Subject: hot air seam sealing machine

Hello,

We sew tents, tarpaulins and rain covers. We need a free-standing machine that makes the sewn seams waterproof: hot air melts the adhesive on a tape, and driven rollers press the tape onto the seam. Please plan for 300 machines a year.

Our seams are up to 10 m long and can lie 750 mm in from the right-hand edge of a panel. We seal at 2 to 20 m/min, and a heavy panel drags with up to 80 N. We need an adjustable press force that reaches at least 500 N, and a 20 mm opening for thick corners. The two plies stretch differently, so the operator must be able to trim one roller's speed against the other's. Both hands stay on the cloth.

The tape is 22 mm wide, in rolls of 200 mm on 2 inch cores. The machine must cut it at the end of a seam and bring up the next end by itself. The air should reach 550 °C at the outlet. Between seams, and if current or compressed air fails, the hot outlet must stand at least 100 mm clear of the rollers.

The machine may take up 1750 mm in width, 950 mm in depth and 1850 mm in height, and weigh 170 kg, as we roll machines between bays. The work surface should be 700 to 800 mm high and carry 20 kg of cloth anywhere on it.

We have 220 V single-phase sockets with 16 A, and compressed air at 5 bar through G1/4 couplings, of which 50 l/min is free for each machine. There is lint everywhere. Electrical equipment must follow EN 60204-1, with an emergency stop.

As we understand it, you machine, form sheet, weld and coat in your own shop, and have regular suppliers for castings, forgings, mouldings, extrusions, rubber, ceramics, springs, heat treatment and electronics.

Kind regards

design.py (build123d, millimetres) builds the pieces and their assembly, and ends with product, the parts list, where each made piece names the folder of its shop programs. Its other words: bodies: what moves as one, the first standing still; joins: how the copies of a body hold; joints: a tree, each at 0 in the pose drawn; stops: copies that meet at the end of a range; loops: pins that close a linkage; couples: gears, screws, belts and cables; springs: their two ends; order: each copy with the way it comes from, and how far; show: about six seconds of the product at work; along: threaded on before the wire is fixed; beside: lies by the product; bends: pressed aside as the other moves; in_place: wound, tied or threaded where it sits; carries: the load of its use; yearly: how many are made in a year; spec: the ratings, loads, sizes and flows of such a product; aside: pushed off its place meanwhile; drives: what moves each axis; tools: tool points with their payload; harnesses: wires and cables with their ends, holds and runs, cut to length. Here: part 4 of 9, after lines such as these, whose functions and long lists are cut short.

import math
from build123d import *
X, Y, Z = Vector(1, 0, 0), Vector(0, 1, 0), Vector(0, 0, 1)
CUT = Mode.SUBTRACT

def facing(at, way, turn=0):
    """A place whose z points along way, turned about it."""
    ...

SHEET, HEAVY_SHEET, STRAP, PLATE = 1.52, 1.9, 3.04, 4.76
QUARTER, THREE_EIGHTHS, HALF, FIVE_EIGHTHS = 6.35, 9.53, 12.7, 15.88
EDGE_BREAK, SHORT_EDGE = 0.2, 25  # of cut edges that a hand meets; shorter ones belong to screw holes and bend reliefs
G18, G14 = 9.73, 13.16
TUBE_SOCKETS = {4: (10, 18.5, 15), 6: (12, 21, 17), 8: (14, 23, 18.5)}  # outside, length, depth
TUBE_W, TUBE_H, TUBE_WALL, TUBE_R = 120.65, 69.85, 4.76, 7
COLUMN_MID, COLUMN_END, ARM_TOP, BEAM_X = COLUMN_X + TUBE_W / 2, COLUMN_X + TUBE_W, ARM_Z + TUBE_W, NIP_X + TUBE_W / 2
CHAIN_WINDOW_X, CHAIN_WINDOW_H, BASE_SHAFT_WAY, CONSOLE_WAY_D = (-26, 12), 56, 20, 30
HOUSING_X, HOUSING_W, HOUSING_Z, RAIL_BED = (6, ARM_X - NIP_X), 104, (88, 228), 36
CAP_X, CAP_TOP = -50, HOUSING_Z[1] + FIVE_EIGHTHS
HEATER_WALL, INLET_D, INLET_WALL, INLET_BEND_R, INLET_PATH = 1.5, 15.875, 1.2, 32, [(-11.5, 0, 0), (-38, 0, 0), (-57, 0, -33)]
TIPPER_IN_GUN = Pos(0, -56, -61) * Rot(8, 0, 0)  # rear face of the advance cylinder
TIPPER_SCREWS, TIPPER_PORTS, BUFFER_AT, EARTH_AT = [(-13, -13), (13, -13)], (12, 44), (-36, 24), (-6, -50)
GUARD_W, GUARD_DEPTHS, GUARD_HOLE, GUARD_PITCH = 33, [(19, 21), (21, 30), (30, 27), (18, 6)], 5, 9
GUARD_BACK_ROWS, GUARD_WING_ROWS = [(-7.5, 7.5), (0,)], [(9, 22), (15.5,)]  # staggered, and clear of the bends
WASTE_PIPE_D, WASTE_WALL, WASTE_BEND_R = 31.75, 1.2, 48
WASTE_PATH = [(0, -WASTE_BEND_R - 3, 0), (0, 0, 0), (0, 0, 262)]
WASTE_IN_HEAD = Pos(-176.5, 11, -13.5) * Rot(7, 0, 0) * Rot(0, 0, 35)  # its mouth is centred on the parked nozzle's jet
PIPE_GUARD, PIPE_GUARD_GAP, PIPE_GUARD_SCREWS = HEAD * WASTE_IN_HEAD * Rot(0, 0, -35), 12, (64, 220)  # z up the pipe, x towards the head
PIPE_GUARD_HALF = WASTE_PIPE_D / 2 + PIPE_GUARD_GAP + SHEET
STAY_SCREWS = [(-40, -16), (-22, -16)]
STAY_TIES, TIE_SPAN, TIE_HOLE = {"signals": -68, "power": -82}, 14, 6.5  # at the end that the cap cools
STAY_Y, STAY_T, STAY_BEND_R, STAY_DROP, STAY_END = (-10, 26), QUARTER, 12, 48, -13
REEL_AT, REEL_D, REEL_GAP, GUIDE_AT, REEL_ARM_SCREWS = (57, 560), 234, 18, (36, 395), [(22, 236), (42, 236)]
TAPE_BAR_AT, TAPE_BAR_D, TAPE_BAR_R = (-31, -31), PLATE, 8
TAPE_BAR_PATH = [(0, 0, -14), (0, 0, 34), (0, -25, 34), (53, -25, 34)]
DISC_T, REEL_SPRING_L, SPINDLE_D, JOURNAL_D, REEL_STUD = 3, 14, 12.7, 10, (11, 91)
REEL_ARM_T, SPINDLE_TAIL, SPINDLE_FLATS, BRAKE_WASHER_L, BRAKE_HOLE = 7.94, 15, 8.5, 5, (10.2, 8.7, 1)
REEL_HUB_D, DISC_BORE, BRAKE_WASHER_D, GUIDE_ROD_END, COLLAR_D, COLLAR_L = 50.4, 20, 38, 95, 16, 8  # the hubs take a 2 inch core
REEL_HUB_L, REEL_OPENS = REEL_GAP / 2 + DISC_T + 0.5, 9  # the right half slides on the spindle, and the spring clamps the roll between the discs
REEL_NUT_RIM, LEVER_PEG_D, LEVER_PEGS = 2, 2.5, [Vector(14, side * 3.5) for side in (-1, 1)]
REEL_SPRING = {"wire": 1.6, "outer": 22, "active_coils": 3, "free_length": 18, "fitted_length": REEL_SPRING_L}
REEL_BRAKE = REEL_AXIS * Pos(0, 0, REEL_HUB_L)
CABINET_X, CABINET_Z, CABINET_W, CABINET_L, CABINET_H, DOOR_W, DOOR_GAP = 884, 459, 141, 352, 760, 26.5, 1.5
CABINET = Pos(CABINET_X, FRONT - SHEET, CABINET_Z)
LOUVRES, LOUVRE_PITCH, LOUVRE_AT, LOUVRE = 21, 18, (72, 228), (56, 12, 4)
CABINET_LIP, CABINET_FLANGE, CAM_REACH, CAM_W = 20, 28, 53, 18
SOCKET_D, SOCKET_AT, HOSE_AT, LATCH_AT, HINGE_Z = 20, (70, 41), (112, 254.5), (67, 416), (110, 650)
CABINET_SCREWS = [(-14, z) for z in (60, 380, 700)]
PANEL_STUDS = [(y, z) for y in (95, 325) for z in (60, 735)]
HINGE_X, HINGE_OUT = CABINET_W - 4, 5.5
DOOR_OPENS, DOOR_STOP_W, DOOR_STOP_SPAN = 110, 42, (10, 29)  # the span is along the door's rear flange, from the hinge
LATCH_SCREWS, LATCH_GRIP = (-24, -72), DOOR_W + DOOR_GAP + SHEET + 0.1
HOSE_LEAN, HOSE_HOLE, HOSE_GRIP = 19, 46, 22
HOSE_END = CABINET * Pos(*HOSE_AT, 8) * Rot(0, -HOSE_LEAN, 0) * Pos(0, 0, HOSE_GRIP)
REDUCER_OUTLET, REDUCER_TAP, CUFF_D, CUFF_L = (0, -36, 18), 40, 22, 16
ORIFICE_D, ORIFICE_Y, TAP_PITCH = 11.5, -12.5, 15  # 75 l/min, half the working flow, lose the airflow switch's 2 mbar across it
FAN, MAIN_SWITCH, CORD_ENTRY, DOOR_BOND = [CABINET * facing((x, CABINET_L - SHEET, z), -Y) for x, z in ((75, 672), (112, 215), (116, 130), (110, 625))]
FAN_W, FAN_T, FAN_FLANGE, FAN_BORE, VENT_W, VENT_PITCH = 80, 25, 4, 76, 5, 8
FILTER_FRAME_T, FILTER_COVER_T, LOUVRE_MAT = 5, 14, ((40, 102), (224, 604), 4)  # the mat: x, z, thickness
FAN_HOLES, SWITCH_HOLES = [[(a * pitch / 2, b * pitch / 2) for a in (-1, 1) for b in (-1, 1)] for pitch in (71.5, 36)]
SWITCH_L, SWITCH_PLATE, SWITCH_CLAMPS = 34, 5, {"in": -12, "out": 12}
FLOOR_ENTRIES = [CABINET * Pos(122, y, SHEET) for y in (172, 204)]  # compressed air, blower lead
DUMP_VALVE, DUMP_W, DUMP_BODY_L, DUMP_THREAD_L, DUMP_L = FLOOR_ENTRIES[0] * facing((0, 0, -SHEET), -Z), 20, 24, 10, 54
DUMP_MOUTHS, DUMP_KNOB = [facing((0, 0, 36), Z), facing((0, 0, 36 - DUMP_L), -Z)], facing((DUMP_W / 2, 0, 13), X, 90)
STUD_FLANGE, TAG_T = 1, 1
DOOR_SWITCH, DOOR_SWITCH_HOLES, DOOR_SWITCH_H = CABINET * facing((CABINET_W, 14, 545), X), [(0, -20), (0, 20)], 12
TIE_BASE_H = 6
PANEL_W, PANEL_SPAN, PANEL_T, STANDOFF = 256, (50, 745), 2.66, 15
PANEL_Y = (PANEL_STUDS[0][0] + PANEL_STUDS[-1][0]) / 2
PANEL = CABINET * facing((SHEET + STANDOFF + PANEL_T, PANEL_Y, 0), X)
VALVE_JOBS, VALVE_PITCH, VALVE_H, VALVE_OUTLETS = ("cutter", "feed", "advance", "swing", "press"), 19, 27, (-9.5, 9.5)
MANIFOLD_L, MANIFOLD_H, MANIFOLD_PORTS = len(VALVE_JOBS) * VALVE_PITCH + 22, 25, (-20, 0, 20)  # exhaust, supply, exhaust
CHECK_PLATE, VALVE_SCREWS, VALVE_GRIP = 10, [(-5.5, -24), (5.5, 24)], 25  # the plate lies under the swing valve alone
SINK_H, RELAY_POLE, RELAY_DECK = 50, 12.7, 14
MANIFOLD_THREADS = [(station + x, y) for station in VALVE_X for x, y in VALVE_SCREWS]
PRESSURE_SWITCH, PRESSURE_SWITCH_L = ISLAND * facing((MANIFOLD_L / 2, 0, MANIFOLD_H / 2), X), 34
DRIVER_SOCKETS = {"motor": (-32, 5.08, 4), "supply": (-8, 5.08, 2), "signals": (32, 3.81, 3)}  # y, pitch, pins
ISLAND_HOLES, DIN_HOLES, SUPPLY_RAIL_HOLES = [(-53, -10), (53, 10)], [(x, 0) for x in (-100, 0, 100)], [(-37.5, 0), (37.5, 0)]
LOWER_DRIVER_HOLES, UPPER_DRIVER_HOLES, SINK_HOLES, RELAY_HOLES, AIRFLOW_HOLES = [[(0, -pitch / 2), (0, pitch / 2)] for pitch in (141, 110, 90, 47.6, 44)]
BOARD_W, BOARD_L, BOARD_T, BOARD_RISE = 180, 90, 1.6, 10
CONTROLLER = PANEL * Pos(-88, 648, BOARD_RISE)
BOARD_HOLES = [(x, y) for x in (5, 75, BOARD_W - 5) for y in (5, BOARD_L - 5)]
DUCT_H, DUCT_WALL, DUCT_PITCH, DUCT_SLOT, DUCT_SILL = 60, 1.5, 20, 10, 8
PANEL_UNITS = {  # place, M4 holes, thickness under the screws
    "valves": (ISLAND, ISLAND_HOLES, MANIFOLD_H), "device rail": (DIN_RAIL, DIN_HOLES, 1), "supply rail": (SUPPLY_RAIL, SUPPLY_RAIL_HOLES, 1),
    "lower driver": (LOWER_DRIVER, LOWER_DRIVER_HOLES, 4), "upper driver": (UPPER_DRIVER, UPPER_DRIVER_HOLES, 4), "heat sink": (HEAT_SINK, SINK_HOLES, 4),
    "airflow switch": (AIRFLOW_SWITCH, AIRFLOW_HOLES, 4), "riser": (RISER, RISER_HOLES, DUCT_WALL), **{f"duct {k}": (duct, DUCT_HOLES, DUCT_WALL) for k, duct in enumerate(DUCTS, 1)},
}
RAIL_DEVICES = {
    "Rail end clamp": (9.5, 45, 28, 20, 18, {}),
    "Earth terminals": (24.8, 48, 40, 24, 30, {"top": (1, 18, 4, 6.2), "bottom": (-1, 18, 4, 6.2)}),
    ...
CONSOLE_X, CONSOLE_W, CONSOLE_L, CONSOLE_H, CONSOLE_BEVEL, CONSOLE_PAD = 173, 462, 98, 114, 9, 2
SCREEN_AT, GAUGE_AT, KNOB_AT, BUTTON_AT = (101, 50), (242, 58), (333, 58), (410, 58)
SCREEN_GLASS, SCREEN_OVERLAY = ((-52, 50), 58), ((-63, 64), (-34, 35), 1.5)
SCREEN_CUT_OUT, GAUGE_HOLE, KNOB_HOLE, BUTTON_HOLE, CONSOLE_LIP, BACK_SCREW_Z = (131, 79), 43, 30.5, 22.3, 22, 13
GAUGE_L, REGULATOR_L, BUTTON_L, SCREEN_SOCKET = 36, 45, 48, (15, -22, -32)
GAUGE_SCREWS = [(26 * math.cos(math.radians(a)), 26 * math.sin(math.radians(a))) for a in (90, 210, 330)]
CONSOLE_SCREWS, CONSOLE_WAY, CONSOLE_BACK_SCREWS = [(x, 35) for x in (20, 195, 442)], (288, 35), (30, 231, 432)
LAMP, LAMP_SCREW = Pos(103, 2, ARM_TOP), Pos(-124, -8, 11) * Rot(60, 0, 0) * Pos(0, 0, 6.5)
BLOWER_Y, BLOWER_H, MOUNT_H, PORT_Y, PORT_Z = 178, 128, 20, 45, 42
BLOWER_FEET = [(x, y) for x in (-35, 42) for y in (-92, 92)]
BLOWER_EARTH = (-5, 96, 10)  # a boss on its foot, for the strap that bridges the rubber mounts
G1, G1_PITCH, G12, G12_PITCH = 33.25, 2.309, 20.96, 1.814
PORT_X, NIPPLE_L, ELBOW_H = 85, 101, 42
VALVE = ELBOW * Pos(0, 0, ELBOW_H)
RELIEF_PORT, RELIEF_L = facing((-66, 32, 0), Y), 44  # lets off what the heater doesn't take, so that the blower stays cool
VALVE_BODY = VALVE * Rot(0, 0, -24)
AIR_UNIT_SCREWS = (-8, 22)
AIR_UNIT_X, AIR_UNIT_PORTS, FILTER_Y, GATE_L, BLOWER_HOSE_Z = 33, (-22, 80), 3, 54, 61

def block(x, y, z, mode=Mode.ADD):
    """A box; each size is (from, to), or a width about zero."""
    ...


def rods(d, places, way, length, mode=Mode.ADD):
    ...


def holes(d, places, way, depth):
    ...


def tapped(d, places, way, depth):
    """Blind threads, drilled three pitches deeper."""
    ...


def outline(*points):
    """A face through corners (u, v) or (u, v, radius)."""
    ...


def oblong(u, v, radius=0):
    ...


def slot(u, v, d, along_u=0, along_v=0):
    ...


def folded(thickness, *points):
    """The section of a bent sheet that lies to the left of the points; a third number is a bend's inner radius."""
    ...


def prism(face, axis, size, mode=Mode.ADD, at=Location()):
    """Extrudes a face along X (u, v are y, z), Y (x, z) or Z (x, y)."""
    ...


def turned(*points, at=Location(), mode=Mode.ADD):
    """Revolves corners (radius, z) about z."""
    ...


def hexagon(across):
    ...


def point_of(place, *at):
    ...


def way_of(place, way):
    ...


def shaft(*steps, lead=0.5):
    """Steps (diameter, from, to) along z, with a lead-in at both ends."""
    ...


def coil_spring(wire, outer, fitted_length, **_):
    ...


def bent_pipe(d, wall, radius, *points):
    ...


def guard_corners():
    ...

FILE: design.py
def make_heat_guard(edge_break=EDGE_BREAK):
    corners, half, bend = guard_corners()[1:], GUARD_W / 2, 2 * SHEET
    slopes = [math.atan2(b[1] - a[1], b[0] - a[0]) for a, b in zip(corners, corners[1:])]
    mitres = [0.2, *(math.tan((b - a) / 2) for a, b in zip(slopes, slopes[1:])), 0]
    with BuildPart() as piece:
        prism(folded(SHEET, *guard_corners()), X, GUARD_W - 2 * bend)
        prism(oblong(38, (-19, -6), 3), Z, (-PLATE - SHEET, -PLATE), at=TIPPER_IN_GUN)
        holes(5.5, [point_of(TIPPER_IN_GUN, x, y, 0) for x, y in TIPPER_SCREWS], way_of(TIPPER_IN_GUN, -Z), PLATE + SHEET + 1)
        for start, end, slope, mitre0, mitre1, (deep0, deep1) in zip(corners, corners[1:], slopes, mitres, mitres[1:], GUARD_DEPTHS):
            length, root = math.dist(start, end), bend + 1
            panel = Pos(0, *start) * Rot(math.degrees(slope), 0, 0)  # y along it, z towards the heater
            wing = outline((2.5, root), (length - 2.5, root), (length - max(0.3 + deep1 * mitre1, 2.5), deep1), (0.3 + deep0 * mitre0, deep0))
            for side in (-1, 1):
                prism(folded(SHEET, *[(side * (half - root), 0), (side * half, 0), (side * half, root)][::side]), Y, (2.5, length - 2.5), at=panel)
                prism(wing, X, tuple(sorted((side * half, side * (half - SHEET)))), at=panel)
            steps = [k * GUARD_PITCH / 2 for k in range(2, int((length - 6) * 2 / GUARD_PITCH) + 1)]
            holes(GUARD_HOLE, [point_of(panel, x, y, -1) for k, y in enumerate(steps) for x in GUARD_BACK_ROWS[k % 2]], way_of(panel, Z), 3)
            sides = [(y, z) for k, y in enumerate(steps) for z in GUARD_WING_ROWS[k % 2]
                     if z + 4 < deep0 + (deep1 - deep0) * y / length and 5 + mitre0 * z < y < length - 5 - mitre1 * z]
            holes(GUARD_HOLE, [point_of(panel, -half, y, z) for y, z in sides], X, GUARD_W)
        break_edges(piece.part, edge_break, longer=3 * GUARD_HOLE)  # the perforation too
    return piece.part


def make_waste_air_pipe():
    with BuildPart() as piece:
        bent_pipe(WASTE_PIPE_D, WASTE_WALL, WASTE_BEND_R, *WASTE_PATH)
    return piece.part


def make_guard_post():
    with BuildPart() as piece:
        rods(6, [(0, 0, 0)], Z, PIPE_GUARD_GAP)
        tapped(3, [(0, 0, PIPE_GUARD_GAP)], -Z, 6)
    return piece.part


def make_pipe_guard(edge_break=EDGE_BREAK):
    half, lip, top = PIPE_GUARD_HALF, 28, WASTE_PATH[-1][2]
    grid = [(u, z) for z in range(12, top - 10, 14) for u in (-18, -6, 6, 18)]
    with BuildPart() as piece:
        prism(folded(SHEET, (lip, half), (-half, half), (-half, -half), (lip, -half)), Z, (0, top))
        block((-5, lip + 1), (-half - 1, 0), (-1, 34), CUT)  # for the pipe's mouth
        block((0, lip + 1), (0, half + 1), (200, top + 1), CUT)  # for its stay
        holes(3.4, [(-half, 0, z) for z in PIPE_GUARD_SCREWS], X, SHEET)
        holes(GUARD_HOLE, [(-half, y, z) for y, z in grid], X, SHEET)
        holes(GUARD_HOLE, [(x, -half, z) for x, z in grid if x < -10 or z > 36], Y, SHEET)
        holes(GUARD_HOLE, [(x, half, z) for x, z in grid if x < 0 or z < 198], -Y, SHEET)
        break_edges(piece.part, edge_break)
    return piece.part


def make_waste_pipe_stay(edge_break=EDGE_BREAK):
    pipe = WASTE_IN_HEAD.position.X + WASTE_PIPE_D / 2
    with BuildPart() as piece:
        prism(folded(STAY_T, (pipe + STAY_T, -STAY_DROP), (pipe + STAY_T, 0, STAY_BEND_R), (STAY_END, 0)), Y, STAY_Y)
        holes(5.5, [(x, 0, 0) for x, y in STAY_SCREWS], Z, STAY_T)
        for x in sorted({tie + side * TIE_SPAN / 2 for tie in STAY_TIES.values() for side in (-1, 1)}):
            holes(TIE_HOLE, [(x, 0, 0)], Z, STAY_T)
        break_edges(piece.part, edge_break)
    return piece.part


# ---------------------------------------------------------------- Tape reel

def make_reel_arm(edge_break=EDGE_BREAK):
    (y1, z1), (y2, z2), low = GUIDE_AT, REEL_AT, HOUSING_Z[1]
    with BuildPart() as piece:
        prism(outline((13, low), (51, low), (y1 + 9, z1), (y2 + 10, z2 + 10, 8), (y2 - 8, z2 + 11, 8), (y1 - 11, z1)), X, (-REEL_ARM_T, 0))
        holes(5.5, [(0, y, z) for y, z in REEL_ARM_SCREWS], -X, REEL_ARM_T)
        holes(6.4, [(0, *REEL_AT), (0, *GUIDE_AT)], -X, REEL_ARM_T)
        break_edges(piece.part, edge_break)
    return piece.part


def make_reel_spindle():
    shoulder, end = -REEL_HUB_L, REEL_HUB_L + BRAKE_WASHER_L + REEL_OPENS
    with BuildPart() as piece:
        shaft((6, CAP_X - SPINDLE_TAIL, CAP_X - 2), (4.6, CAP_X - 2, CAP_X), (SPINDLE_D, CAP_X, shoulder), (JOURNAL_D - 0.1, shoulder, end))  # M6 through the arm
        for side in (-1, 1):  # the flats keep the brake washer from turning the nut
            block(JOURNAL_D, (side * SPINDLE_FLATS / 2, side * JOURNAL_D), (REEL_HUB_L - 1, end), CUT)
        tapped(6, [(0, 0, end)], -Z, end - REEL_STUD[0] + 1.5)
    return piece.part


def make_reel_stud():
    with BuildPart() as piece:
        shaft((6, *REEL_STUD))
    return piece.part


def make_reel_hub():
    half, bore, spigot, rim = REEL_GAP / 2, JOURNAL_D / 2, DISC_BORE / 2 - 0.1, REEL_HUB_D / 2
    with BuildPart() as piece:
        turned((bore, 0), (rim - 1, 0), (rim, 1), (rim, half), (spigot, half), (spigot, REEL_HUB_L), (bore, REEL_HUB_L))
    return piece.part

def make_reel_disc():
    with BuildPart() as piece:
        turned((DISC_BORE / 2, 0), (REEL_D / 2, 0), (REEL_D / 2, DISC_T), (DISC_BORE / 2, DISC_T))  # the right one draws off with its hub for a new roll of tape
    return piece.part


def brake_washer_blank():
    bore, pilot, rim = SPINDLE_FLATS / 2, 9.2, BRAKE_WASHER_D / 2
    turned((bore, 0), (rim, 0), (rim, SHEET), (pilot, SHEET), (pilot, BRAKE_WASHER_L), (bore, BRAKE_WASHER_L))


def make_reel_brake_washer():
    with BuildPart() as piece:
        brake_washer_blank()
        prism(oblong(*BRAKE_HOLE), Z, (0, BRAKE_WASHER_L), CUT)  # slides on the spindle's flats
    return piece.part


def make_reel_spring():
    with BuildPart() as piece:
        coil_spring(**REEL_SPRING)
    return piece.part


REEL_NUT = REEL_BRAKE * Pos(0, 0, SHEET + REEL_SPRING_L) * Rot(0, 0, 152)


def make_reel_nut():
    with BuildPart() as piece:
        turned((3, 0), (17, 0), (17, REEL_NUT_RIM), (12, REEL_NUT_RIM), (7, 4), (7, 8), (3, 8))
        holes(LEVER_PEG_D, LEVER_PEGS, Z, REEL_NUT_RIM)
    return piece.part


def make_reel_nut_lever():
    with BuildPart() as piece:
        prism(outline((12, 0), (12, -6), (46, -14, 2), (48, -8, 2), (18, 0)), Y, 13)
        rods(LEVER_PEG_D, LEVER_PEGS, Z, REEL_NUT_RIM)  # moulded through the nut's rim
        rods(LEVER_PEG_D + 1.5, [peg + Z * REEL_NUT_RIM for peg in LEVER_PEGS], Z, 1)
    return piece.part


def make_tape_guide_rod():
    with BuildPart() as piece:
        shaft((QUARTER, CAP_X - REEL_ARM_T - 2, GUIDE_ROD_END))  # through the arm, and welded behind it
    return piece.part


def make_tape_guide_collar():
    with BuildPart() as piece:
        turned((3.2, 0), (COLLAR_D / 2, 0), (COLLAR_D / 2, COLLAR_L), (3.2, COLLAR_L))
        holes(4, [(0, 0, COLLAR_L / 2)], X, COLLAR_D / 2)
    return piece.part


def make_tape_bar():
    with BuildPart() as piece:
        bent_pipe(TAPE_BAR_D, 0, TAPE_BAR_R, *TAPE_BAR_PATH)  # leads the tape past the cylinder
    return piece.part


# ---------------------------------------------------------------- Work lamp

def make_lamp_magnet():
    with BuildPart() as piece:
        rods(30, [(0, 0, 0)], Z, 5)
    return piece.part


def make_lamp_base():
    with BuildPart() as piece:
        turned((0, 5), (15, 5), (15, 0), (19, 0), (19, 15), (18.3, 15.5), (19, 16), (19, 19, 1), (0, 19))
    return piece.part


def make_lamp_neck():
    with BuildPart() as piece:
        bent_pipe(8, 0, 24, (0, -19, 9), (0, -46, 9), (126, -204, 6), (98, -232, 10), (62, -230, 17), (36, -230, 17))
        rods(11, [(0, -19, 9)], -Y, 12)
        rods(10, [(36, -230, 17)], X, 18)
    return piece.part


def make_lamp_head():
    rows = [(0, 13, -6.5, 6.5), (-24, 28, -13, 12), (-30, 30, -9, 13), (-66, 32, -8, 17), (-132, 32, -8, 19), (-148, 26, -8, 3)]  # x, width, bottom, top
    with BuildPart() as piece:
        loft([outline((-w / 2, low, 2), (w / 2, low, 2), (w / 2, top, w / 4), (-w / 2, top, w / 4)).moved(Pos(x, 0, 0) * Location(Plane.YZ)) for x, w, low, top in rows], ruled=True)
        prism(oblong((-136, -36), 20, 4), Z, (-10, -7), CUT)
        turned((0, 1.5), (2.7, 1.5, 1), (2.7, 0), (3.4, 0), (3.4, 4), (0, 4), at=LAMP_SCREW, mode=CUT)  # the screw that joins its shells
        for sides in ((3, 0.7), (0.7, 3)):
            prism(oblong(*sides), Z, (0.5, 2), CUT, LAMP_SCREW)
    return piece.part


# ---------------------------------------------------------------- Cabinet

def louvre(drop):
    """The hood of one louvre, open downwards; drop gives its underside."""
    long, wide, high = LOUVRE
    mouth = Wire.make_polygon([(-long / 2, drop, 0), (long / 2, drop, 0), (long / 2 - high, drop - high, 0), (high - long / 2, drop - high, 0)])
    side = Wire.make_polygon([(-long / 2, drop, 0), (-long / 2, drop - high, 0), (-long / 2, drop, wide)])
    return Solid.extrude(Face(mouth), Z * wide) & Solid.extrude(Face(side), X * long)


def make_cabinet_front(edge_break=EDGE_BREAK):
    places = [(LOUVRE_AT[0], 0, LOUVRE_AT[1] + k * LOUVRE_PITCH) for k in range(LOUVRES)]
    with BuildPart() as piece:
        prism(folded(SHEET, (0, 0), (CABINET_W, 0), (CABINET_W, CABINET_LIP)), Z, (0, CABINET_H))
        with Locations(*places):
            add(louvre(0))
            add(louvre(SHEET), mode=CUT)
        holes(SOCKET_D, [(SOCKET_AT[0], 0, SOCKET_AT[1])], Y, SHEET)
        holes(3, in_cabinet(DOOR_SWITCH, *DOOR_SWITCH_HOLES), -X, SHEET)
        break_edges(piece.part, edge_break)
    return piece.part


def in_cabinet(place, *points):
    return [point_of(CABINET.inverse() * place, at) for at in points or [(0, 0)]]


def make_cabinet_back(edge_break=EDGE_BREAK):
    column, fan = SHEET + TUBE_H, CABINET.inverse() * FAN
    with BuildPart() as piece:
        prism(folded(SHEET, (CABINET_W, CABINET_L - CABINET_LIP), (CABINET_W, CABINET_L), (0, CABINET_L), (0, column + SHEET), (-CABINET_FLANGE, column + SHEET)), Z, (0, CABINET_H))
        block((-CABINET_FLANGE, -SHEET), (0, 100), (ARM_TOP - CABINET_Z - 4, CABINET_H), CUT)
        holes(6.6, [(x, column, z) for x, z in CABINET_SCREWS], Y, SHEET)
        holes(5.5, [(0, y, z) for y, z in PANEL_STUDS], X, SHEET)
        holes(4.5, in_cabinet(FAN, *FAN_HOLES) + in_cabinet(MAIN_SWITCH, *SWITCH_HOLES), Y, SHEET)
        holes(10, in_cabinet(MAIN_SWITCH), Y, SHEET)
        holes(20.5, in_cabinet(CORD_ENTRY), Y, SHEET)
        for y in range(-4 * VENT_PITCH, 5 * VENT_PITCH, VENT_PITCH):
            prism(slot(0, y, VENT_W, round(math.sqrt((FAN_BORE - VENT_W) ** 2 - 4 * y * y))), Z, (-SHEET, 0), CUT, fan)
        break_edges(piece.part, edge_break)
    return piece.part


def make_cabinet_top():
    inner, column = CABINET_W - SHEET, SHEET + TUBE_H
    with BuildPart() as piece:
        prism(outline((5, SHEET), (inner, SHEET, SHEET), (inner, CABINET_L - SHEET, SHEET), (SHEET, CABINET_L - SHEET, SHEET), (SHEET, column + 1), (5, column + 1)), Z, (-SHEET, 0))
        prism(folded(SHEET, (6, 0), (0, 0), (0, ARM_TOP + 0.5 - CABINET_Z - CABINET_H)), Y, (SHEET, column - 1))
    return piece.part


def make_cabinet_floor():
    inner, side, column = CABINET_W - SHEET, COLUMN_END + 0.5 - CABINET_X, SHEET + TUBE_H + 0.5
    with BuildPart() as piece:
        prism(outline((side, SHEET), (inner, SHEET, SHEET), (inner, CABINET_L - SHEET, SHEET), (SHEET, CABINET_L - SHEET, SHEET), (SHEET, column), (side, column)), Z, (0, SHEET))
        holes(HOSE_HOLE, [(*HOSE_AT, 0)], Z, SHEET)
        holes(16.5, [at for entry in FLOOR_ENTRIES for at in in_cabinet(entry)], -Z, SHEET)
    return piece.part


def break_edges(part, by, longer=SHORT_EDGE):
    """Chamfers the square edges of a cut sheet."""
    normals = {}
    for face in part.faces():
        for edge in face.edges().filter_by(lambda edge: edge.length > longer):
            normals.setdefault(edge, []).append(face.normal_at(edge @ 0.5))
    if by:
        chamfer([edge for edge, sides in normals.items() if abs(sides[0].dot(sides[-1])) < 0.5], by)


def tray_side(thickness, length, high, at, crown=()):
    """A flange along x that rises from the edge y = 0 of a sheet lying towards +y."""
    bend = 2 * thickness
    prism(folded(thickness, (0, bend + 1), (0, 0), (bend + 1, 0)), X, length - 2 * bend, at=at)
    half = length / 2 - thickness - 0.15
    prism(outline((-half, bend), (half, bend), *(crown or [(half, high), (-half, high)])), Y, (0, thickness), at=at)


def make_cabinet_door(edge_break=EDGE_BREAK):
    face = Location(Plane((0, CABINET_L / 2, CABINET_H / 2), x_dir=Y, z_dir=-X))
    with BuildPart() as piece:
        prism(oblong(CABINET_L - 4 * SHEET, CABINET_H - 4 * SHEET), Z, (0, SHEET), at=face)
        for turn, length, across in ((0, CABINET_L, CABINET_H), (90, CABINET_H, CABINET_L), (180, CABINET_L, CABINET_H), (270, CABINET_H, CABINET_L)):
            tray_side(SHEET, length, DOOR_W, face * Rot(0, 0, turn) * Pos(0, -across / 2, 0))
        holes(18.5, [(0, *LATCH_AT)], -X, SHEET)
        holes(4.5, [(0, LATCH_AT[0], LATCH_AT[1] + z) for z in LATCH_SCREWS], -X, SHEET)
        break_edges(piece.part, edge_break, longer=DOOR_W - 3 * SHEET)  # the flanges' ends too
    return piece.part


def make_door_stop():
    near, far = [Vector(reach, -HINGE_OUT).rotate(Axis.Z, DOOR_OPENS) for reach in DOOR_STOP_SPAN]
    with BuildPart() as piece:  # keeps the open door off the mains gland and the switch
        prism(outline((-DOOR_STOP_W, -HINGE_OUT), (0, -HINGE_OUT), (near.X, near.Y, 3), (far.X, far.Y, 3), (far.X - 8, far.Y, 3), (-DOOR_STOP_W, 0, 3)), Z, (0, PLATE))
    return piece.part


def make_hinge_pin_half():
    with BuildPart() as piece:
        turned((0, -30), (5, -30, 3), (5, 0), (3, 0), (3, 20), (0, 20))
        block((-20, 0), (-5.5, -2.5), (-27, -1))
    return piece.part


def make_hinge_socket_half():
    with BuildPart() as piece:
        turned((0, 30), (0, 0), (5, 0), (5, 30, 3))
        block((0, 24), (-5.5, -2.5), (1, 27))
        holes(6.1, [(0, 0, 0)], Z, 21)
    return piece.part


def make_latch_case():
    with BuildPart() as piece:
        prism(oblong(28, (-82, 14), 3), Z, (0, 5))
        rods(18, [(0, 0, 0)], -Z, 22)
        holes(8.1, [(0, 0, 5)], -Z, 27)
        holes(4, [(0, y, 0) for y in LATCH_SCREWS], Z, 4.8)
    return piece.part


def make_latch_button():
    with BuildPart() as piece:
        prism(outline((-9, 0), (9, 0), (9, 2), (-8, 6)), X, 15)
    return piece.part


def make_latch_handle():
    with BuildPart() as piece:
        prism(oblong(17, (-44, 9), 3), Z, (5.1, 7.5))
        rods(8, [(0, 0, -LATCH_GRIP)], Z, LATCH_GRIP + 6)
        holes(5, [(0, 0, -LATCH_GRIP)], Z, 10)
    return piece.part


def make_latch_cam():
    with BuildPart() as piece:
        prism(oblong((-CAM_REACH, CAM_W / 2), CAM_W, 5), Z, (-STRAP, 0))
        holes(5.3, [(0, 0, 0)], -Z, STRAP)
    return piece.part


def make_mounting_plate():
    with BuildPart() as piece:
        prism(oblong(PANEL_W, PANEL_SPAN, 3), Z, (-PANEL_T, 0))
        holes(5.5, [(y - PANEL_Y, z, 0) for y, z in PANEL_STUDS], -Z, PANEL_T)
        holes(4, [point_of(PANEL.inverse() * unit, at) for unit, pattern, _ in PANEL_UNITS.values() for at in pattern], -Z, PANEL_T)
        holes(3, [point_of(PANEL.inverse() * CONTROLLER, x, y, -BOARD_RISE) for x, y in BOARD_HOLES], -Z, PANEL_T)
    return piece.part


def make_control_board():
    with BuildPart() as piece:
        block((0, BOARD_W), (0, BOARD_L), (0, BOARD_T))
        holes(3.2, BOARD_HOLES, Z, BOARD_T)
    return piece.part


def make_board_standoff():
    with BuildPart() as piece:
        prism(hexagon(5.5), Z, (0, BOARD_RISE))
        rods(3, [(0, 0, 0)], -Z, 6)
        holes(3, [(0, 0, BOARD_RISE)], -Z, 7)
    return piece.part


def make_duct(wide, length, pattern, openings=()):
    """Along x, with a bead for the lid; at the openings, fingers are broken out of the right wall"""
    half, inside = wide / 2, wide / 2 - DUCT_WALL
    wall = [(half, 0), (half, DUCT_H - 3), (half + 0.6, DUCT_H - 3), (half, DUCT_H), (inside, DUCT_H), (inside, DUCT_WALL)]
    with BuildPart() as piece:
        prism(outline(*wall, *[(-y, z) for y, z in wall[::-1]]), X, (0, length))
        with Locations((length / 2, 0, DUCT_SILL + DUCT_H / 2)), GridLocations(DUCT_PITCH, 0, length // DUCT_PITCH, 1):
            Box(DUCT_SLOT, 2 * wide, DUCT_H, mode=CUT)
        holes(4.5, pattern, Z, DUCT_WALL)
        for x in openings:
            block((x - 15, x + 15), (-wide, 0), (DUCT_SILL, DUCT_H), CUT)
    return piece.part


def make_duct_lid(wide, length):
    half = wide / 2
    leg = [(half + 1.9, DUCT_WALL), (half + 1.9, -5), (half + 0.8, -5), (half + 0.1, -3), (half + 0.7, -3), (half + 0.7, 0)]
    with BuildPart() as piece:
        prism(outline(*leg, *[(-y, z) for y, z in leg[::-1]]), X, (0, length))
    return piece.part


def make_valve_manifold():
    with BuildPart() as piece:
        block(MANIFOLD_L, 58, (0, MANIFOLD_H))
        holes(3, [(x, y, MANIFOLD_H) for x, y in MANIFOLD_THREADS], -Z, 5.6)
        holes(G14, [(-MANIFOLD_L / 2, y, MANIFOLD_H / 2) for y in MANIFOLD_PORTS], X, MANIFOLD_L - 4)
        holes(G14, [(MANIFOLD_L / 2, 0, MANIFOLD_H / 2)], -X, 4)
        holes(4.5, ISLAND_HOLES, Z, MANIFOLD_H)
    return piece.part


def make_solenoid_valve():
    with BuildPart() as piece:
        prism(oblong(18, (0, VALVE_H), 1), Y, (-35, 42))
        prism(oblong(17, (42, 68), 1), Z, (1, 32))  # coil
        rods(8, [(0, 68, 19)], Y, 4)
        holes(G18, [(0, y, VALVE_H) for y in VALVE_OUTLETS], -Z, 8)
        holes(3.3, VALVE_SCREWS, Z, VALVE_GRIP)
        holes(6, [(x, y, VALVE_GRIP) for x, y in VALVE_SCREWS], Z, VALVE_H - VALVE_GRIP)
    return piece.part


def make_device_rail(length, pattern):
    with BuildPart() as piece:
        prism(folded(1, (-17.5, 6.5), (-13.5, 6.5, 0.5), (-13.5, 0, 0.5), (13.5, 0, 0.5), (13.5, 6.5, 0.5), (17.5, 6.5)), X, length)  # EN 60715
        holes(4.5, pattern, Z, 1)
    return piece.part


def make_rail_device(name):
    """A case that grips a 35 rail along x"""
    wide, high, deep, nose, shoulder, clamps = RAIL_DEVICES[name]
    with BuildPart() as piece:
        block(wide, high, (0, shoulder + 5.5))
        block(wide, nose, (0, deep + 5.5))
        block(wide, 32, (0, 5.5), CUT)
        block(wide, 35.2, (4.3, 5.5), CUT)
        for side, z, poles, pitch in clamps.values():
            holes(4.4, [((k - (poles - 1) / 2) * pitch, side * high / 2, z) for k in range(poles)], Y * -side, 8)
    return piece.part


def make_stepper_driver(wide, long, high, pattern):
    """It stands on edge, with its fins upright and its sockets towards the door"""
    with BuildPart() as piece:
        block(wide, long, (0, 4))
        block(wide, long - 20, (0, high))
        for z in range(6, high - 6, 8):
            block((wide / 6, wide / 2), long - 20, (z, z + 6), CUT)
        for y, pitch, pins in DRIVER_SOCKETS.values():
            prism(oblong(9, pitch * pins + 1).moved(Pos(-wide / 6, y)), Z, (high - 8, high), CUT)
            rods(1, [(-wide / 6, y + (k - (pins - 1) / 2) * pitch, high - 8) for k in range(pins)], Z, 7.5)
        holes(4.5, pattern, Z, 4)
    return piece.part


def make_relay_heat_sink():
    with BuildPart() as piece:
        block(50, 100, (0, 4))
        block(8, 80, (0, SINK_H))
        for z in range(14, SINK_H + 1, 9):
            block(50, 80, (z - 2, z))
        holes(4.5, SINK_HOLES, Z, 4)
        holes(4, [(x, y, SINK_H) for x, y in RELAY_HOLES], -Z, 8)
    return piece.part


def make_heater_relay():
    with BuildPart() as piece:
        prism(oblong(45, 60, 2), Z, (0, 23))
        for x, y in RELAY_HOLES:
            prism(slot(x, y + math.copysign(5, y), 10, along_v=10), Z, (3, 23), CUT)
            for side in (-1, 1):
                prism(oblong(11, 14).moved(Pos(side * RELAY_POLE, y)), Z, (RELAY_DECK, 23), CUT)
                turned((0, 0), (2, 0), (2, TAG_T), (4, TAG_T), (4, 4, 1), (0, 4), at=Pos(side * RELAY_POLE, y, RELAY_DECK))
        holes(4.5, RELAY_HOLES, Z, 3)
    return piece.part


def make_airflow_switch():
    ports = [(side * TAP_PITCH / 2, 0, 30) for side in (-1, 1)]
    with BuildPart() as piece:
        prism(slot(0, 0, 12, along_v=44), Z, (0, 4))
        turned((0, 0), (16, 0), (16, 30, 2), (0, 30))
        rods(8, ports, Z, 12)
        holes(4, ports, Z, 12)
        block(18, (0, 17), (16, 28))
        holes(4.5, AIRFLOW_HOLES, Z, 4)
    return piece.part


def make_pressure_switch():
    with BuildPart() as piece:
        threaded_stub(G14)
        turned((0, 4), (8, 4), (8, PRESSURE_SWITCH_L, 1), (0, PRESSURE_SWITCH_L))
        rods(7, [(0, 0, PRESSURE_SWITCH_L - 6)], Y, 11)
    return piece.part


def make_check_valve():
    """A plate in the swing valve's supply: it keeps the hot gun parked when the manifold is vented."""
    with BuildPart() as piece:
        prism(oblong(18, 58, 1), Z, (-CHECK_PLATE, 0))
        holes(6, [(0, y) for y in MANIFOLD_PORTS], -Z, CHECK_PLATE)
        holes(3.3, VALVE_SCREWS, -Z, CHECK_PLATE)
    return piece.part


def make_dump_valve():
    """Shut, it blocks the supply below and vents the manifold above."""
    socket_l = TUBE_SOCKETS[8][1]
    with BuildPart() as piece:
        prism(oblong(DUMP_W, DUMP_W, 3), Z, (0, DUMP_BODY_L))
        rods(16, [(0, 0, 0)], -Z, DUMP_THREAD_L)
        for mouth in DUMP_MOUTHS:
            tube_socket(8, mouth * Pos(0, 0, -socket_l))
        holes(4.8, [DUMP_MOUTHS[0].position], -Z, DUMP_L)
        holes(6.1, [DUMP_KNOB.position], -X, 4)
        holes(3, [(0, 0, DUMP_KNOB.position.Z)], -X, DUMP_W / 2)
    return piece.part


def make_dump_valve_knob():
    with BuildPart() as piece:
        turned((0, -4), (3, -4), (3, 0), (9, 0), (9, 5, 1), (0, 5))
        prism(oblong(22, 5, 2), Z, (1, 14))
        holes(4.5, [(6, -2.5, 9.5)], Y, 5)  # for a lock-out tag
    return piece.part


def make_hose_reducer():
    outlet, taps = facing(REDUCER_OUTLET, Y), [(0, y, REDUCER_OUTLET[2]) for y in (0, -TAP_PITCH)]
    with BuildPart() as piece:
        turned((0, -HOSE_GRIP), (12.5, -HOSE_GRIP), (12.5, 0), (14, 0), (14, 30, 3), (4, 30), (4, REDUCER_TAP), (0, REDUCER_TAP))
        turned((0, 0), (INLET_D / 2, 0), (INLET_D / 2, CUFF_L), (10, CUFF_L), (10, 36), (0, 36), at=outlet)
        rods(8, taps[1:], Z, REDUCER_TAP - REDUCER_OUTLET[2])
        holes(21, [(0, 0, -HOSE_GRIP)], Z, HOSE_GRIP + 27)
        holes(13.5, [REDUCER_OUTLET], Y, ORIFICE_Y - REDUCER_OUTLET[1])
        holes(ORIFICE_D, [REDUCER_OUTLET], Y, 36)
        holes(4, taps, Z, REDUCER_TAP)
    return piece.part


def make_hose_cuff():
    with BuildPart() as piece:
        turned((INLET_D / 2, -CUFF_L), (CUFF_D / 2, -CUFF_L), (CUFF_D / 2, 0), (INLET_D / 2, 0))
    return piece.part


def make_cuff_clip():
    with BuildPart() as piece:
        turned((CUFF_D / 2, -12), (CUFF_D / 2 + 0.6, -12), (CUFF_D / 2 + 0.6, -5), (CUFF_D / 2, -5))
        block(6, (-CUFF_D / 2 - 3, -CUFF_D / 2 - 0.1), (-12, -5))
    return piece.part


def make_cabinet_fan():
    with BuildPart() as piece:
        for z in ((0, FAN_FLANGE), (FAN_T - FAN_FLANGE, FAN_T)):
            prism(oblong(FAN_W, FAN_W, 4), Z, z)
        rods(FAN_W - 1, [(0, 0, 0)], Z, FAN_T)
        rods(7.5, FAN_HOLES, Z, FAN_T)
        holes(FAN_BORE, [(0, 0, 0)], Z, FAN_T)
        holes(4.3, FAN_HOLES, Z, FAN_T)
        rods(35, [(0, 0, 1)], Z, FAN_T - 1)
        for x, y in ((FAN_BORE + 1, 4), (4, FAN_BORE + 1)):
            block(x, y, (FAN_T - 3, FAN_T))  # the struts are on the outlet side: it blows inwards
        with PolarLocations(26, 7), Locations(Pos(0, 0, 14) * Rot(40, 0, 0)):
            Box(20, 18, 1.2)
    return piece.part


def make_fan_filter_frame():
    with BuildPart() as piece:
        prism(oblong(FAN_W, FAN_W, 4), Z, (-SHEET - FILTER_FRAME_T, -SHEET))
        holes(FAN_BORE, [(0, 0, -SHEET)], -Z, FILTER_FRAME_T)
        holes(4.5, [(x, y, -SHEET) for x, y in FAN_HOLES], -Z, FILTER_FRAME_T)
    return piece.part


def make_fan_filter_cover():
    back = -SHEET - FILTER_COVER_T
    with BuildPart() as piece:
        prism(oblong(FAN_W + 2.4, FAN_W + 2.4, 5.2), Z, (back, -SHEET))
        prism(oblong(FAN_W, FAN_W, 4), Z, (back + 4, -SHEET), CUT)
        for x in range(-32, 33, 8):  # the mat lies behind the bars
            block((x - 2, x + 2), 64, (back, back + 1.5), CUT)
    return piece.part


def make_louvre_mat():
    x, z, thick = LOUVRE_MAT
    with BuildPart() as piece:
        block(x, (SHEET, SHEET + thick), z)
    return piece.part


def make_main_switch():
    with BuildPart() as piece:
        prism(oblong(45, 45, 3), Z, (0, SWITCH_L))
        holes(7.1, [(0, 0, 0)], Z, 15)
        holes(4, SWITCH_HOLES, Z, 8)
        holes(4.4, [(x, y, SWITCH_L) for x in (-7, 7) for y in SWITCH_CLAMPS.values()], -Z, 8)
    return piece.part


def make_main_switch_shaft():
    with BuildPart() as piece:
        rods(7, [(0, 0, 15)], -Z, 15 + SHEET + SWITCH_PLATE + 0.5)
        block(4.8, 4.8, (-20, 0))
    return piece.part


def make_main_switch_plate():
    with BuildPart() as piece:
        prism(oblong(48, 48, 3), Z, (-SHEET - SWITCH_PLATE, -SHEET))
        holes(8, [(0, 0, 0)], -Z, 10)
        holes(4.5, SWITCH_HOLES, -Z, 10)
    return piece.part


def make_main_switch_handle():
    seat = -SHEET - SWITCH_PLATE - 0.5
    with BuildPart() as piece:
        rods(32, [(0, 0, seat)], -Z, 6)
        prism(oblong(10, 38, 3), Z, (seat - 22, seat))
        block(4.76, 4.76, (-20, 0), CUT)
        holes(6, [(-5, 12, seat - 15)], X, 10)  # for a padlock
    return piece.part


def make_door_switch():
    with BuildPart() as piece:
        prism(oblong(12, 48, 2), Z, (0, 3))
        prism(oblong(12, 32, 1), Z, (0, DOOR_SWITCH_H))
        holes(3.4, DOOR_SWITCH_HOLES, Z, 3)
    return piece.part


def make_door_magnet():
    with BuildPart() as piece:
        prism(oblong(12, 32, 1), Z, (0, DOOR_SWITCH_H))
    return piece.part


def make_tie_base():
    """The bundle lies along x."""
    with BuildPart() as piece:
        prism(oblong(28, 28, 2), Z, (0, 2))
        block(12, 10, (0, TIE_BASE_H))
        block(5.5, 10, (2, 4), CUT)
    return piece.part


def make_standoff():
    with BuildPart() as piece:
        prism(hexagon(10), Z, (0, STANDOFF))
        holes(5, [(0, 0, 0)], Z, STANDOFF)
    return piece.part


def make_pedal_socket():
    with BuildPart() as piece:
        turned((0, -10), (9.9, -10), (9.9, 0), (17.5, 0), (17.5, 2, 1), (10, 3), (10, 11), (8, 11), (8, 2), (0, 2))
    return piece.part


def make_pedal_plug():
    with BuildPart() as piece:
        turned((0, 3), (7.9, 3), (7.9, 11), (10, 11), (10, 4), (12, 4), (12, 15), (9.5, 16), (9.5, 30), (6.5, 35), (6.5, 42), (0, 42))
        block(20, 6, (35, 41))
    return piece.part


def panel_nut(d, across, high):
    prism(hexagon(across), Z, (0, high))
    holes(d, [(0, 0, 0)], Z, high)


def make_socket_nut():
    with BuildPart() as piece:
        panel_nut(19.8, 24, 3)
    return piece.part


# ---------------------------------------------------------------- Console

def make_console_case(edge_break=EDGE_BREAK):
    eaves = CONSOLE_H - CONSOLE_BEVEL
    with BuildPart() as piece:
        prism(folded(SHEET, (CONSOLE_W, 0), (CONSOLE_W, eaves), (CONSOLE_W - CONSOLE_BEVEL, CONSOLE_H), (CONSOLE_BEVEL, CONSOLE_H), (0, eaves), (0, 0)), Y, (0, CONSOLE_L))
        break_edges(piece.part, edge_break)
    return piece.part


def console_outline(low, play=0):
    edge = SHEET + play
    bevel = CONSOLE_BEVEL + edge * math.tan(math.pi / 8)
    left = [(bevel, CONSOLE_H - edge, SHEET), (edge, CONSOLE_H - bevel, SHEET), (edge, low, 0)]
    return outline(*left, *[(CONSOLE_W - x, z, radius) for x, z, radius in left[::-1]])


def make_console_panel():
    lip = CONSOLE_L - SHEET
    with BuildPart() as piece:
        prism(folded(SHEET, (0, 10), (0, 0), (lip, 0), (lip, CONSOLE_LIP)), X, (SHEET, CONSOLE_W - SHEET))
        prism(console_outline(10), Y, (0, SHEET))
        prism(oblong(*SCREEN_CUT_OUT).moved(Pos(*SCREEN_AT)), Y, (0, SHEET), CUT)
        for (x, z), d in ((GAUGE_AT, GAUGE_HOLE), (KNOB_AT, KNOB_HOLE), (BUTTON_AT, BUTTON_HOLE)):  # the last is a 22 hole
            holes(d, [(x, 0, z)], Y, SHEET)
        holes(3, [(GAUGE_AT[0] + x, 0, GAUGE_AT[1] + z) for x, z in GAUGE_SCREWS], Y, SHEET)
        holes(5.5, [(x, y, 0) for x, y in CONSOLE_SCREWS], Z, SHEET)
        holes(CONSOLE_WAY_D, [(*CONSOLE_WAY, 0)], Z, SHEET)
        holes(3, [(x, lip, BACK_SCREW_Z) for x in CONSOLE_BACK_SCREWS], -Y, SHEET)
    return piece.part


def make_console_back(edge_break=EDGE_BREAK):
    with BuildPart() as piece:
        prism(console_outline(1, 0.3), Y, (-SHEET, 0))
        holes(3.4, [(x, 0, BACK_SCREW_Z) for x in CONSOLE_BACK_SCREWS], -Y, SHEET)
        break_edges(piece.part, edge_break)
    return piece.part


def make_console_pad():
    with BuildPart() as piece:
        block((2, CONSOLE_W - 2), (3, TUBE_H - 6), (-CONSOLE_PAD, 0))
        holes(6, [(x, y, 0) for x, y in CONSOLE_SCREWS], -Z, CONSOLE_PAD)
        holes(CONSOLE_WAY_D - 4, [(*CONSOLE_WAY, 0)], -Z, CONSOLE_PAD)  # its rim keeps the cables off the steel
    return piece.part


def make_touch_screen():
    with BuildPart() as piece:
        prism(oblong(140, 86, 3), Z, (0, 5))
        chamfer(piece.edges().group_by(Axis.Z)[-1], 1.5)
        block(130, 78, (-32, 0))
        prism(oblong(20, 9), Z, (0, 8), CUT, Pos(SCREEN_SOCKET))
        prism(oblong(*SCREEN_OVERLAY), Z, (4.4, 5), CUT)
        block(*SCREEN_GLASS, (1.5, 5), CUT)
        holes(3, [(58, y, 5) for y in (-12, 0, 12)], -Z, 1.6)
    return piece.part


def make_screen_glass():
    with BuildPart() as piece:
        block(*SCREEN_GLASS, (1.5, 4))
    return piece.part


def make_screen_clip():
    with BuildPart() as piece:
        prism(folded(1, (39, 0), (39, SHEET - 33, 0.5), (-39, SHEET - 33, 0.5), (-39, 0)), X, 12)
    return piece.part


def make_pressure_gauge():
    with BuildPart() as piece:
        turned((0, -GAUGE_L), (4.8, -GAUGE_L), (4.8, -22), (21, -22), (21, 0), (30, 0), (30, 1.5), (22.5, 1.5), (22, 6, 1.5), (19.5, 6), (19.5, 2), (0, 2))
        holes(3.4, [(x, y, 0) for x, y in GAUGE_SCREWS], Z, 2)
        holes(5, [(0, 0, -GAUGE_L)], Z, 6)
    return piece.part


def make_gauge_dial():
    with BuildPart() as piece:
        turned((1.5, 2), (19.5, 2), (19.5, 3), (1.5, 3))
        with Locations((0, 0, 3)), PolarLocations(16, 11, -45, 270, endpoint=True):
            Box(4, 0.6, 0.6, mode=CUT)
    return piece.part


def make_gauge_hand():
    with BuildPart() as piece:
        prism(outline((-8, -1.6), (16, -0.3), (16, 0.3), (-8, 1.6)), Z, (3.4, 4))
        turned((0, 2), (1.5, 2), (1.5, 3), (2.5, 3), (2.5, 4.4), (0, 4.4))
    return piece.part


def make_gauge_window():
    with BuildPart() as piece:
        rods(39, [(0, 0, 4.5)], Z, 1.5)
    return piece.part


def make_pressure_regulator():
    with BuildPart() as piece:
        block(42, 42, (-REGULATOR_L, -SHEET))
        holes(5, [(0, 0, -REGULATOR_L)], Z, 6)  # gauge port
        for side in (-1, 1):
            holes(G14, [(21 * side, 0, -28)], X * -side, 13)  # G1/4 port
        turned((0, -SHEET), (15, -SHEET), (15, 10), (14, 10), (14.5, 14), (13.5, 44, 3), (0, 44))
        holes(3, [place.position + Z * 20 for place in PolarLocations(14.7, 12).locations], Z, 25)
    return piece.part


def make_regulator_nut():
    with BuildPart() as piece:
        panel_nut(30, 39, 8)
        rods(43, [(0, 0, 0)], Z, 8, Mode.INTERSECT)
    return piece.part


def make_stop_button_body():
    with BuildPart() as piece:
        turned((0, -BUTTON_L), (10, -BUTTON_L), (10, -14), (11, -14), (11, 0), (30, 0), (30, 1.5), (15, 1.5), (14.5, 11, 2), (11.1, 11), (11.1, 3), (0, 3))  # 22 device on a yellow disc
    return piece.part


def make_stop_button():
    with BuildPart() as piece:
        turned((0, 6), (11, 6), (11, 16), (20, 16), (20, 26, 4), (0, 26))
    return piece.part


def make_button_nut():
    with BuildPart() as piece:
        panel_nut(22, 27, 6)
    return piece.part


# ---------------------------------------------------------------- Blower and air service

def make_blower_mount():
    with BuildPart() as piece:
        turned((0, -12), (4, -12), (4, 0), (12.5, 0), (12.5, MOUNT_H), (4, MOUNT_H), (4, MOUNT_H - 9), (0, MOUNT_H - 9))
    return piece.part


def make_blower():
    axis = facing((0, 0, BLOWER_H), X)
    with BuildPart() as piece:
        turned((0, -108), (62, -108), (76, -124, 10), (116, -123, 6), (118, -115), (122, -115), (122, -110), (117, -110), (116, -46, 22), (58, -40),
               (58, 92), (63, 92), (63, 158, 12), (50, 158), (50, 155), (0, 155), at=axis)
        for z in range(-40, 41, 10):  # fan grille
            bar = math.sqrt(52**2 - z**2)
            block((154, 157.5), 2 * bar, (BLOWER_H + z - 1.5, BLOWER_H + z + 1.5))
            block((154, 157.5), (z - 1.5, z + 1.5), (BLOWER_H - bar, BLOWER_H + bar))
        rods(68, [(-50, y, PORT_Z) for y in (-PORT_Y, PORT_Y)], X, 135)
        prism(oblong((-52, 56), 210, 8), Z, (0, 4))
        block((-45, 50), 130, (3, 24))
        block((0, 75), 70, (BLOWER_H + 45, BLOWER_H + 92))  # terminal box
        holes(G1, [(PORT_X, y, PORT_Z) for y in (-PORT_Y, PORT_Y)], -X, 30)
        holes(9, [(x, y, 0) for x, y in BLOWER_FEET], Z, 4)
        rods(14, [BLOWER_EARTH], -Z, BLOWER_EARTH[2])
        holes(5, [BLOWER_EARTH], -Z, BLOWER_EARTH[2])
        with Locations(axis * Pos(0, 0, -85)), PolarLocations(113, 36, 5):
            Box(15, 2.5, 54)  # cooling ribs
        with Locations(axis * Pos(0, 0, -110)), PolarLocations(121, 6, 30):
            Cylinder(6, 20)  # cover bosses
    return piece.part


def make_inlet_filter():
    with BuildPart() as piece:
        turned((13, -15), (G1 / 2, -15), (G1 / 2, 26), (33, 26, 3), (33, 54, 3), (0, 54), (0, 45), (13, 45))
    return piece.part


def make_outlet_elbow():
    bend = 24
    with BuildPart() as piece:
        revolve(Face(Wire.make_circle(19.5), [Wire.make_circle(13)]).moved(Pos(0, 0, bend)), Axis((-bend, 0, bend), Y), 90)
        for way, end in ((-X, NIPPLE_L + 15), (Z, ELBOW_H + 12)):
            turned((12.5, bend), (22, bend), (22, 38), (G1 / 2, 38), (G1 / 2, end), (12.5, end), at=facing((0, 0, 0), way))
        turned((0, -24), (14, -24), (14, 0), (0, 0), at=RELIEF_PORT)
        turned((0, -32), (9, -32), (9, -13), (G12 / 2, -13), (G12 / 2, 0), (0, 0), at=RELIEF_PORT, mode=CUT)
        holes(25, [(-bend, 0, 0)], -X, NIPPLE_L)
    return piece.part


def make_relief_valve():
    with BuildPart() as piece:
        prism(hexagon(27), Z, (0, 9))
        turned((0, -12), (G12 / 2, -12), (G12 / 2, 9), (13, 9), (13, RELIEF_L, 2), (4, RELIEF_L), (4, RELIEF_L + 8), (0, RELIEF_L + 8))
        holes(16, [(0, 0, -12)], Z, 20)
        for way in (X, Y):
            holes(9, [Z * 17 - way * 13], way, 26)
    return piece.part


def make_gate_valve():
    with BuildPart() as piece:
        for z in ((0, 13), (41, GATE_L)):
            prism(hexagon(39), Z, z, at=Rot(0, 0, 30))
        rods(38, [(0, 0, 13)], Z, 28)
        rods(22, [(0, 0, 34)], X, 25)
        turned((0, 0), (G1 / 2, 0), (G1 / 2, 13), (12, 13), (12, 41), (G1 / 2, 41), (G1 / 2, GATE_L), (0, GATE_L), mode=CUT)
        holes(7.1, [(25, 0, 34)], -X, 9)
    return piece.part

HAND_WHEEL = VALVE_BODY * facing((25, 0, 34), X)


def make_valve_wheel():
    with BuildPart() as piece:
        prism(outline(*[(place.position.X, place.position.Y, 6) for place in PolarLocations(28, 6, 30).locations]), Z, (7, 10))
        for turn in range(0, 360, 60):
            prism(outline((4, 0, 3), (20.5, -10, 2), (20.5, 10, 2)), Z, (7, 10), CUT, Rot(0, 0, turn))
        rods(7, [(0, 0, -9)], Z, 22)
    return piece.part


def make_hose_tail():
    with BuildPart() as piece:
        turned((10, -12), (G1 / 2, -12), (G1 / 2, 0), (18, 0), (18, 6), (12.5, 6), (12.5, 28), (10, 28))
    return piece.part


def make_blower_hose():
    foot = VALVE * Pos(0, 0, BLOWER_HOSE_Z)
    top, way = point_of(foot.inverse() * HOSE_END, 0, 0, -HOSE_GRIP), way_of(HOSE_END, Z)
    path = Edge.make_spline([Vector(0, 0, 24), top], [Z, way])
    rings = [Plane(path @ (k / 26), x_dir=Y.cross(path % (k / 26)), z_dir=path % (k / 26)) for k in range(27)]
    rings = [Plane.XY, *rings, rings[-1].offset(HOSE_GRIP)]
    with BuildPart() as piece:
        add(Solid.make_loft([Wire.make_circle(15.5 if k < 2 or k > 26 else 16.5 if k % 2 else 14, ring) for k, ring in enumerate(rings)], True))
        add(Solid.make_loft([Wire.make_circle(12.5, ring) for ring in rings], True), mode=CUT)
    return piece.part


def make_hose_clip():
    with BuildPart() as piece:
        turned((15.5, 0), (16.3, 0), (16.3, 9), (15.5, 9))
        rods(8, [(-10, -19.7, 4.5)], X, 22)
    return piece.part


def make_air_service_unit():
    with BuildPart() as piece:
        block((0, 11), 32, (-24, 46))
        block((17, 49), AIR_UNIT_PORTS, 30)
        for y, drop in ((FILTER_Y, 104), (55, 92)):
            prism(oblong((11, 55), (y - 22, y + 22), 5), Z, (-26, 22))
            turned((0, -drop), (18, -drop, 10), (19, -26), (0, -26), at=Pos(AIR_UNIT_X, y, 0))
            for turn in (-35, 55, 145, 235):  # windows of the bowl guard
                prism(slot(0, -drop / 2 - 8, 8, along_v=drop - 58), X, (16.5, 21), CUT, Pos(AIR_UNIT_X, y, 0) * Rot(0, 0, turn))
        turned((0, -121), (3, -121), (3, -112), (6, -110), (6, -103), (0, -103), at=Pos(AIR_UNIT_X, FILTER_Y, 0))
        for y, way in zip(AIR_UNIT_PORTS, (Y, -Y)):
            holes(G14, [(AIR_UNIT_X, y, 0)], way, 13)  # G1/4 port
        holes(5, [(0, 0, z) for z in AIR_UNIT_SCREWS], X, 10.5)
    return piece.part


def make_air_unit_knob():
    with BuildPart() as piece:
        prism(oblong(44, 44, 8), Z, (0, 10))
        turned((0, 10), (22, 10), (21, 26), (18, 30), (18, 64, 3), (0, 64))
    return piece.part


def make_air_unit_gauge():
    with BuildPart() as piece:
        turned((0, 0), (7, 0), (7, 5), (20, 5, 2), (20, 20), (0, 20))
    return piece.part


def make_air_gauge_bezel():
    with BuildPart() as piece:
        turned((0, 0), (21, 0), (21, 9, 2), (18, 9), (18, 8), (0, 8))
    return piece.part


def make_air_coupling():
    with BuildPart() as piece:
        turned((0, -10), (6.58, -10), (6.58, 0), (10, 0), (10, 14), (12, 14), (12, 30), (9, 32), (9, 40), (7, 41), (7, 46), (5, 47), (5, 58), (0, 58))
        prism(hexagon(22), Z, (2, 11))
        holes(6, [(0, 0, -10)], Z, 68)
    return piece.part
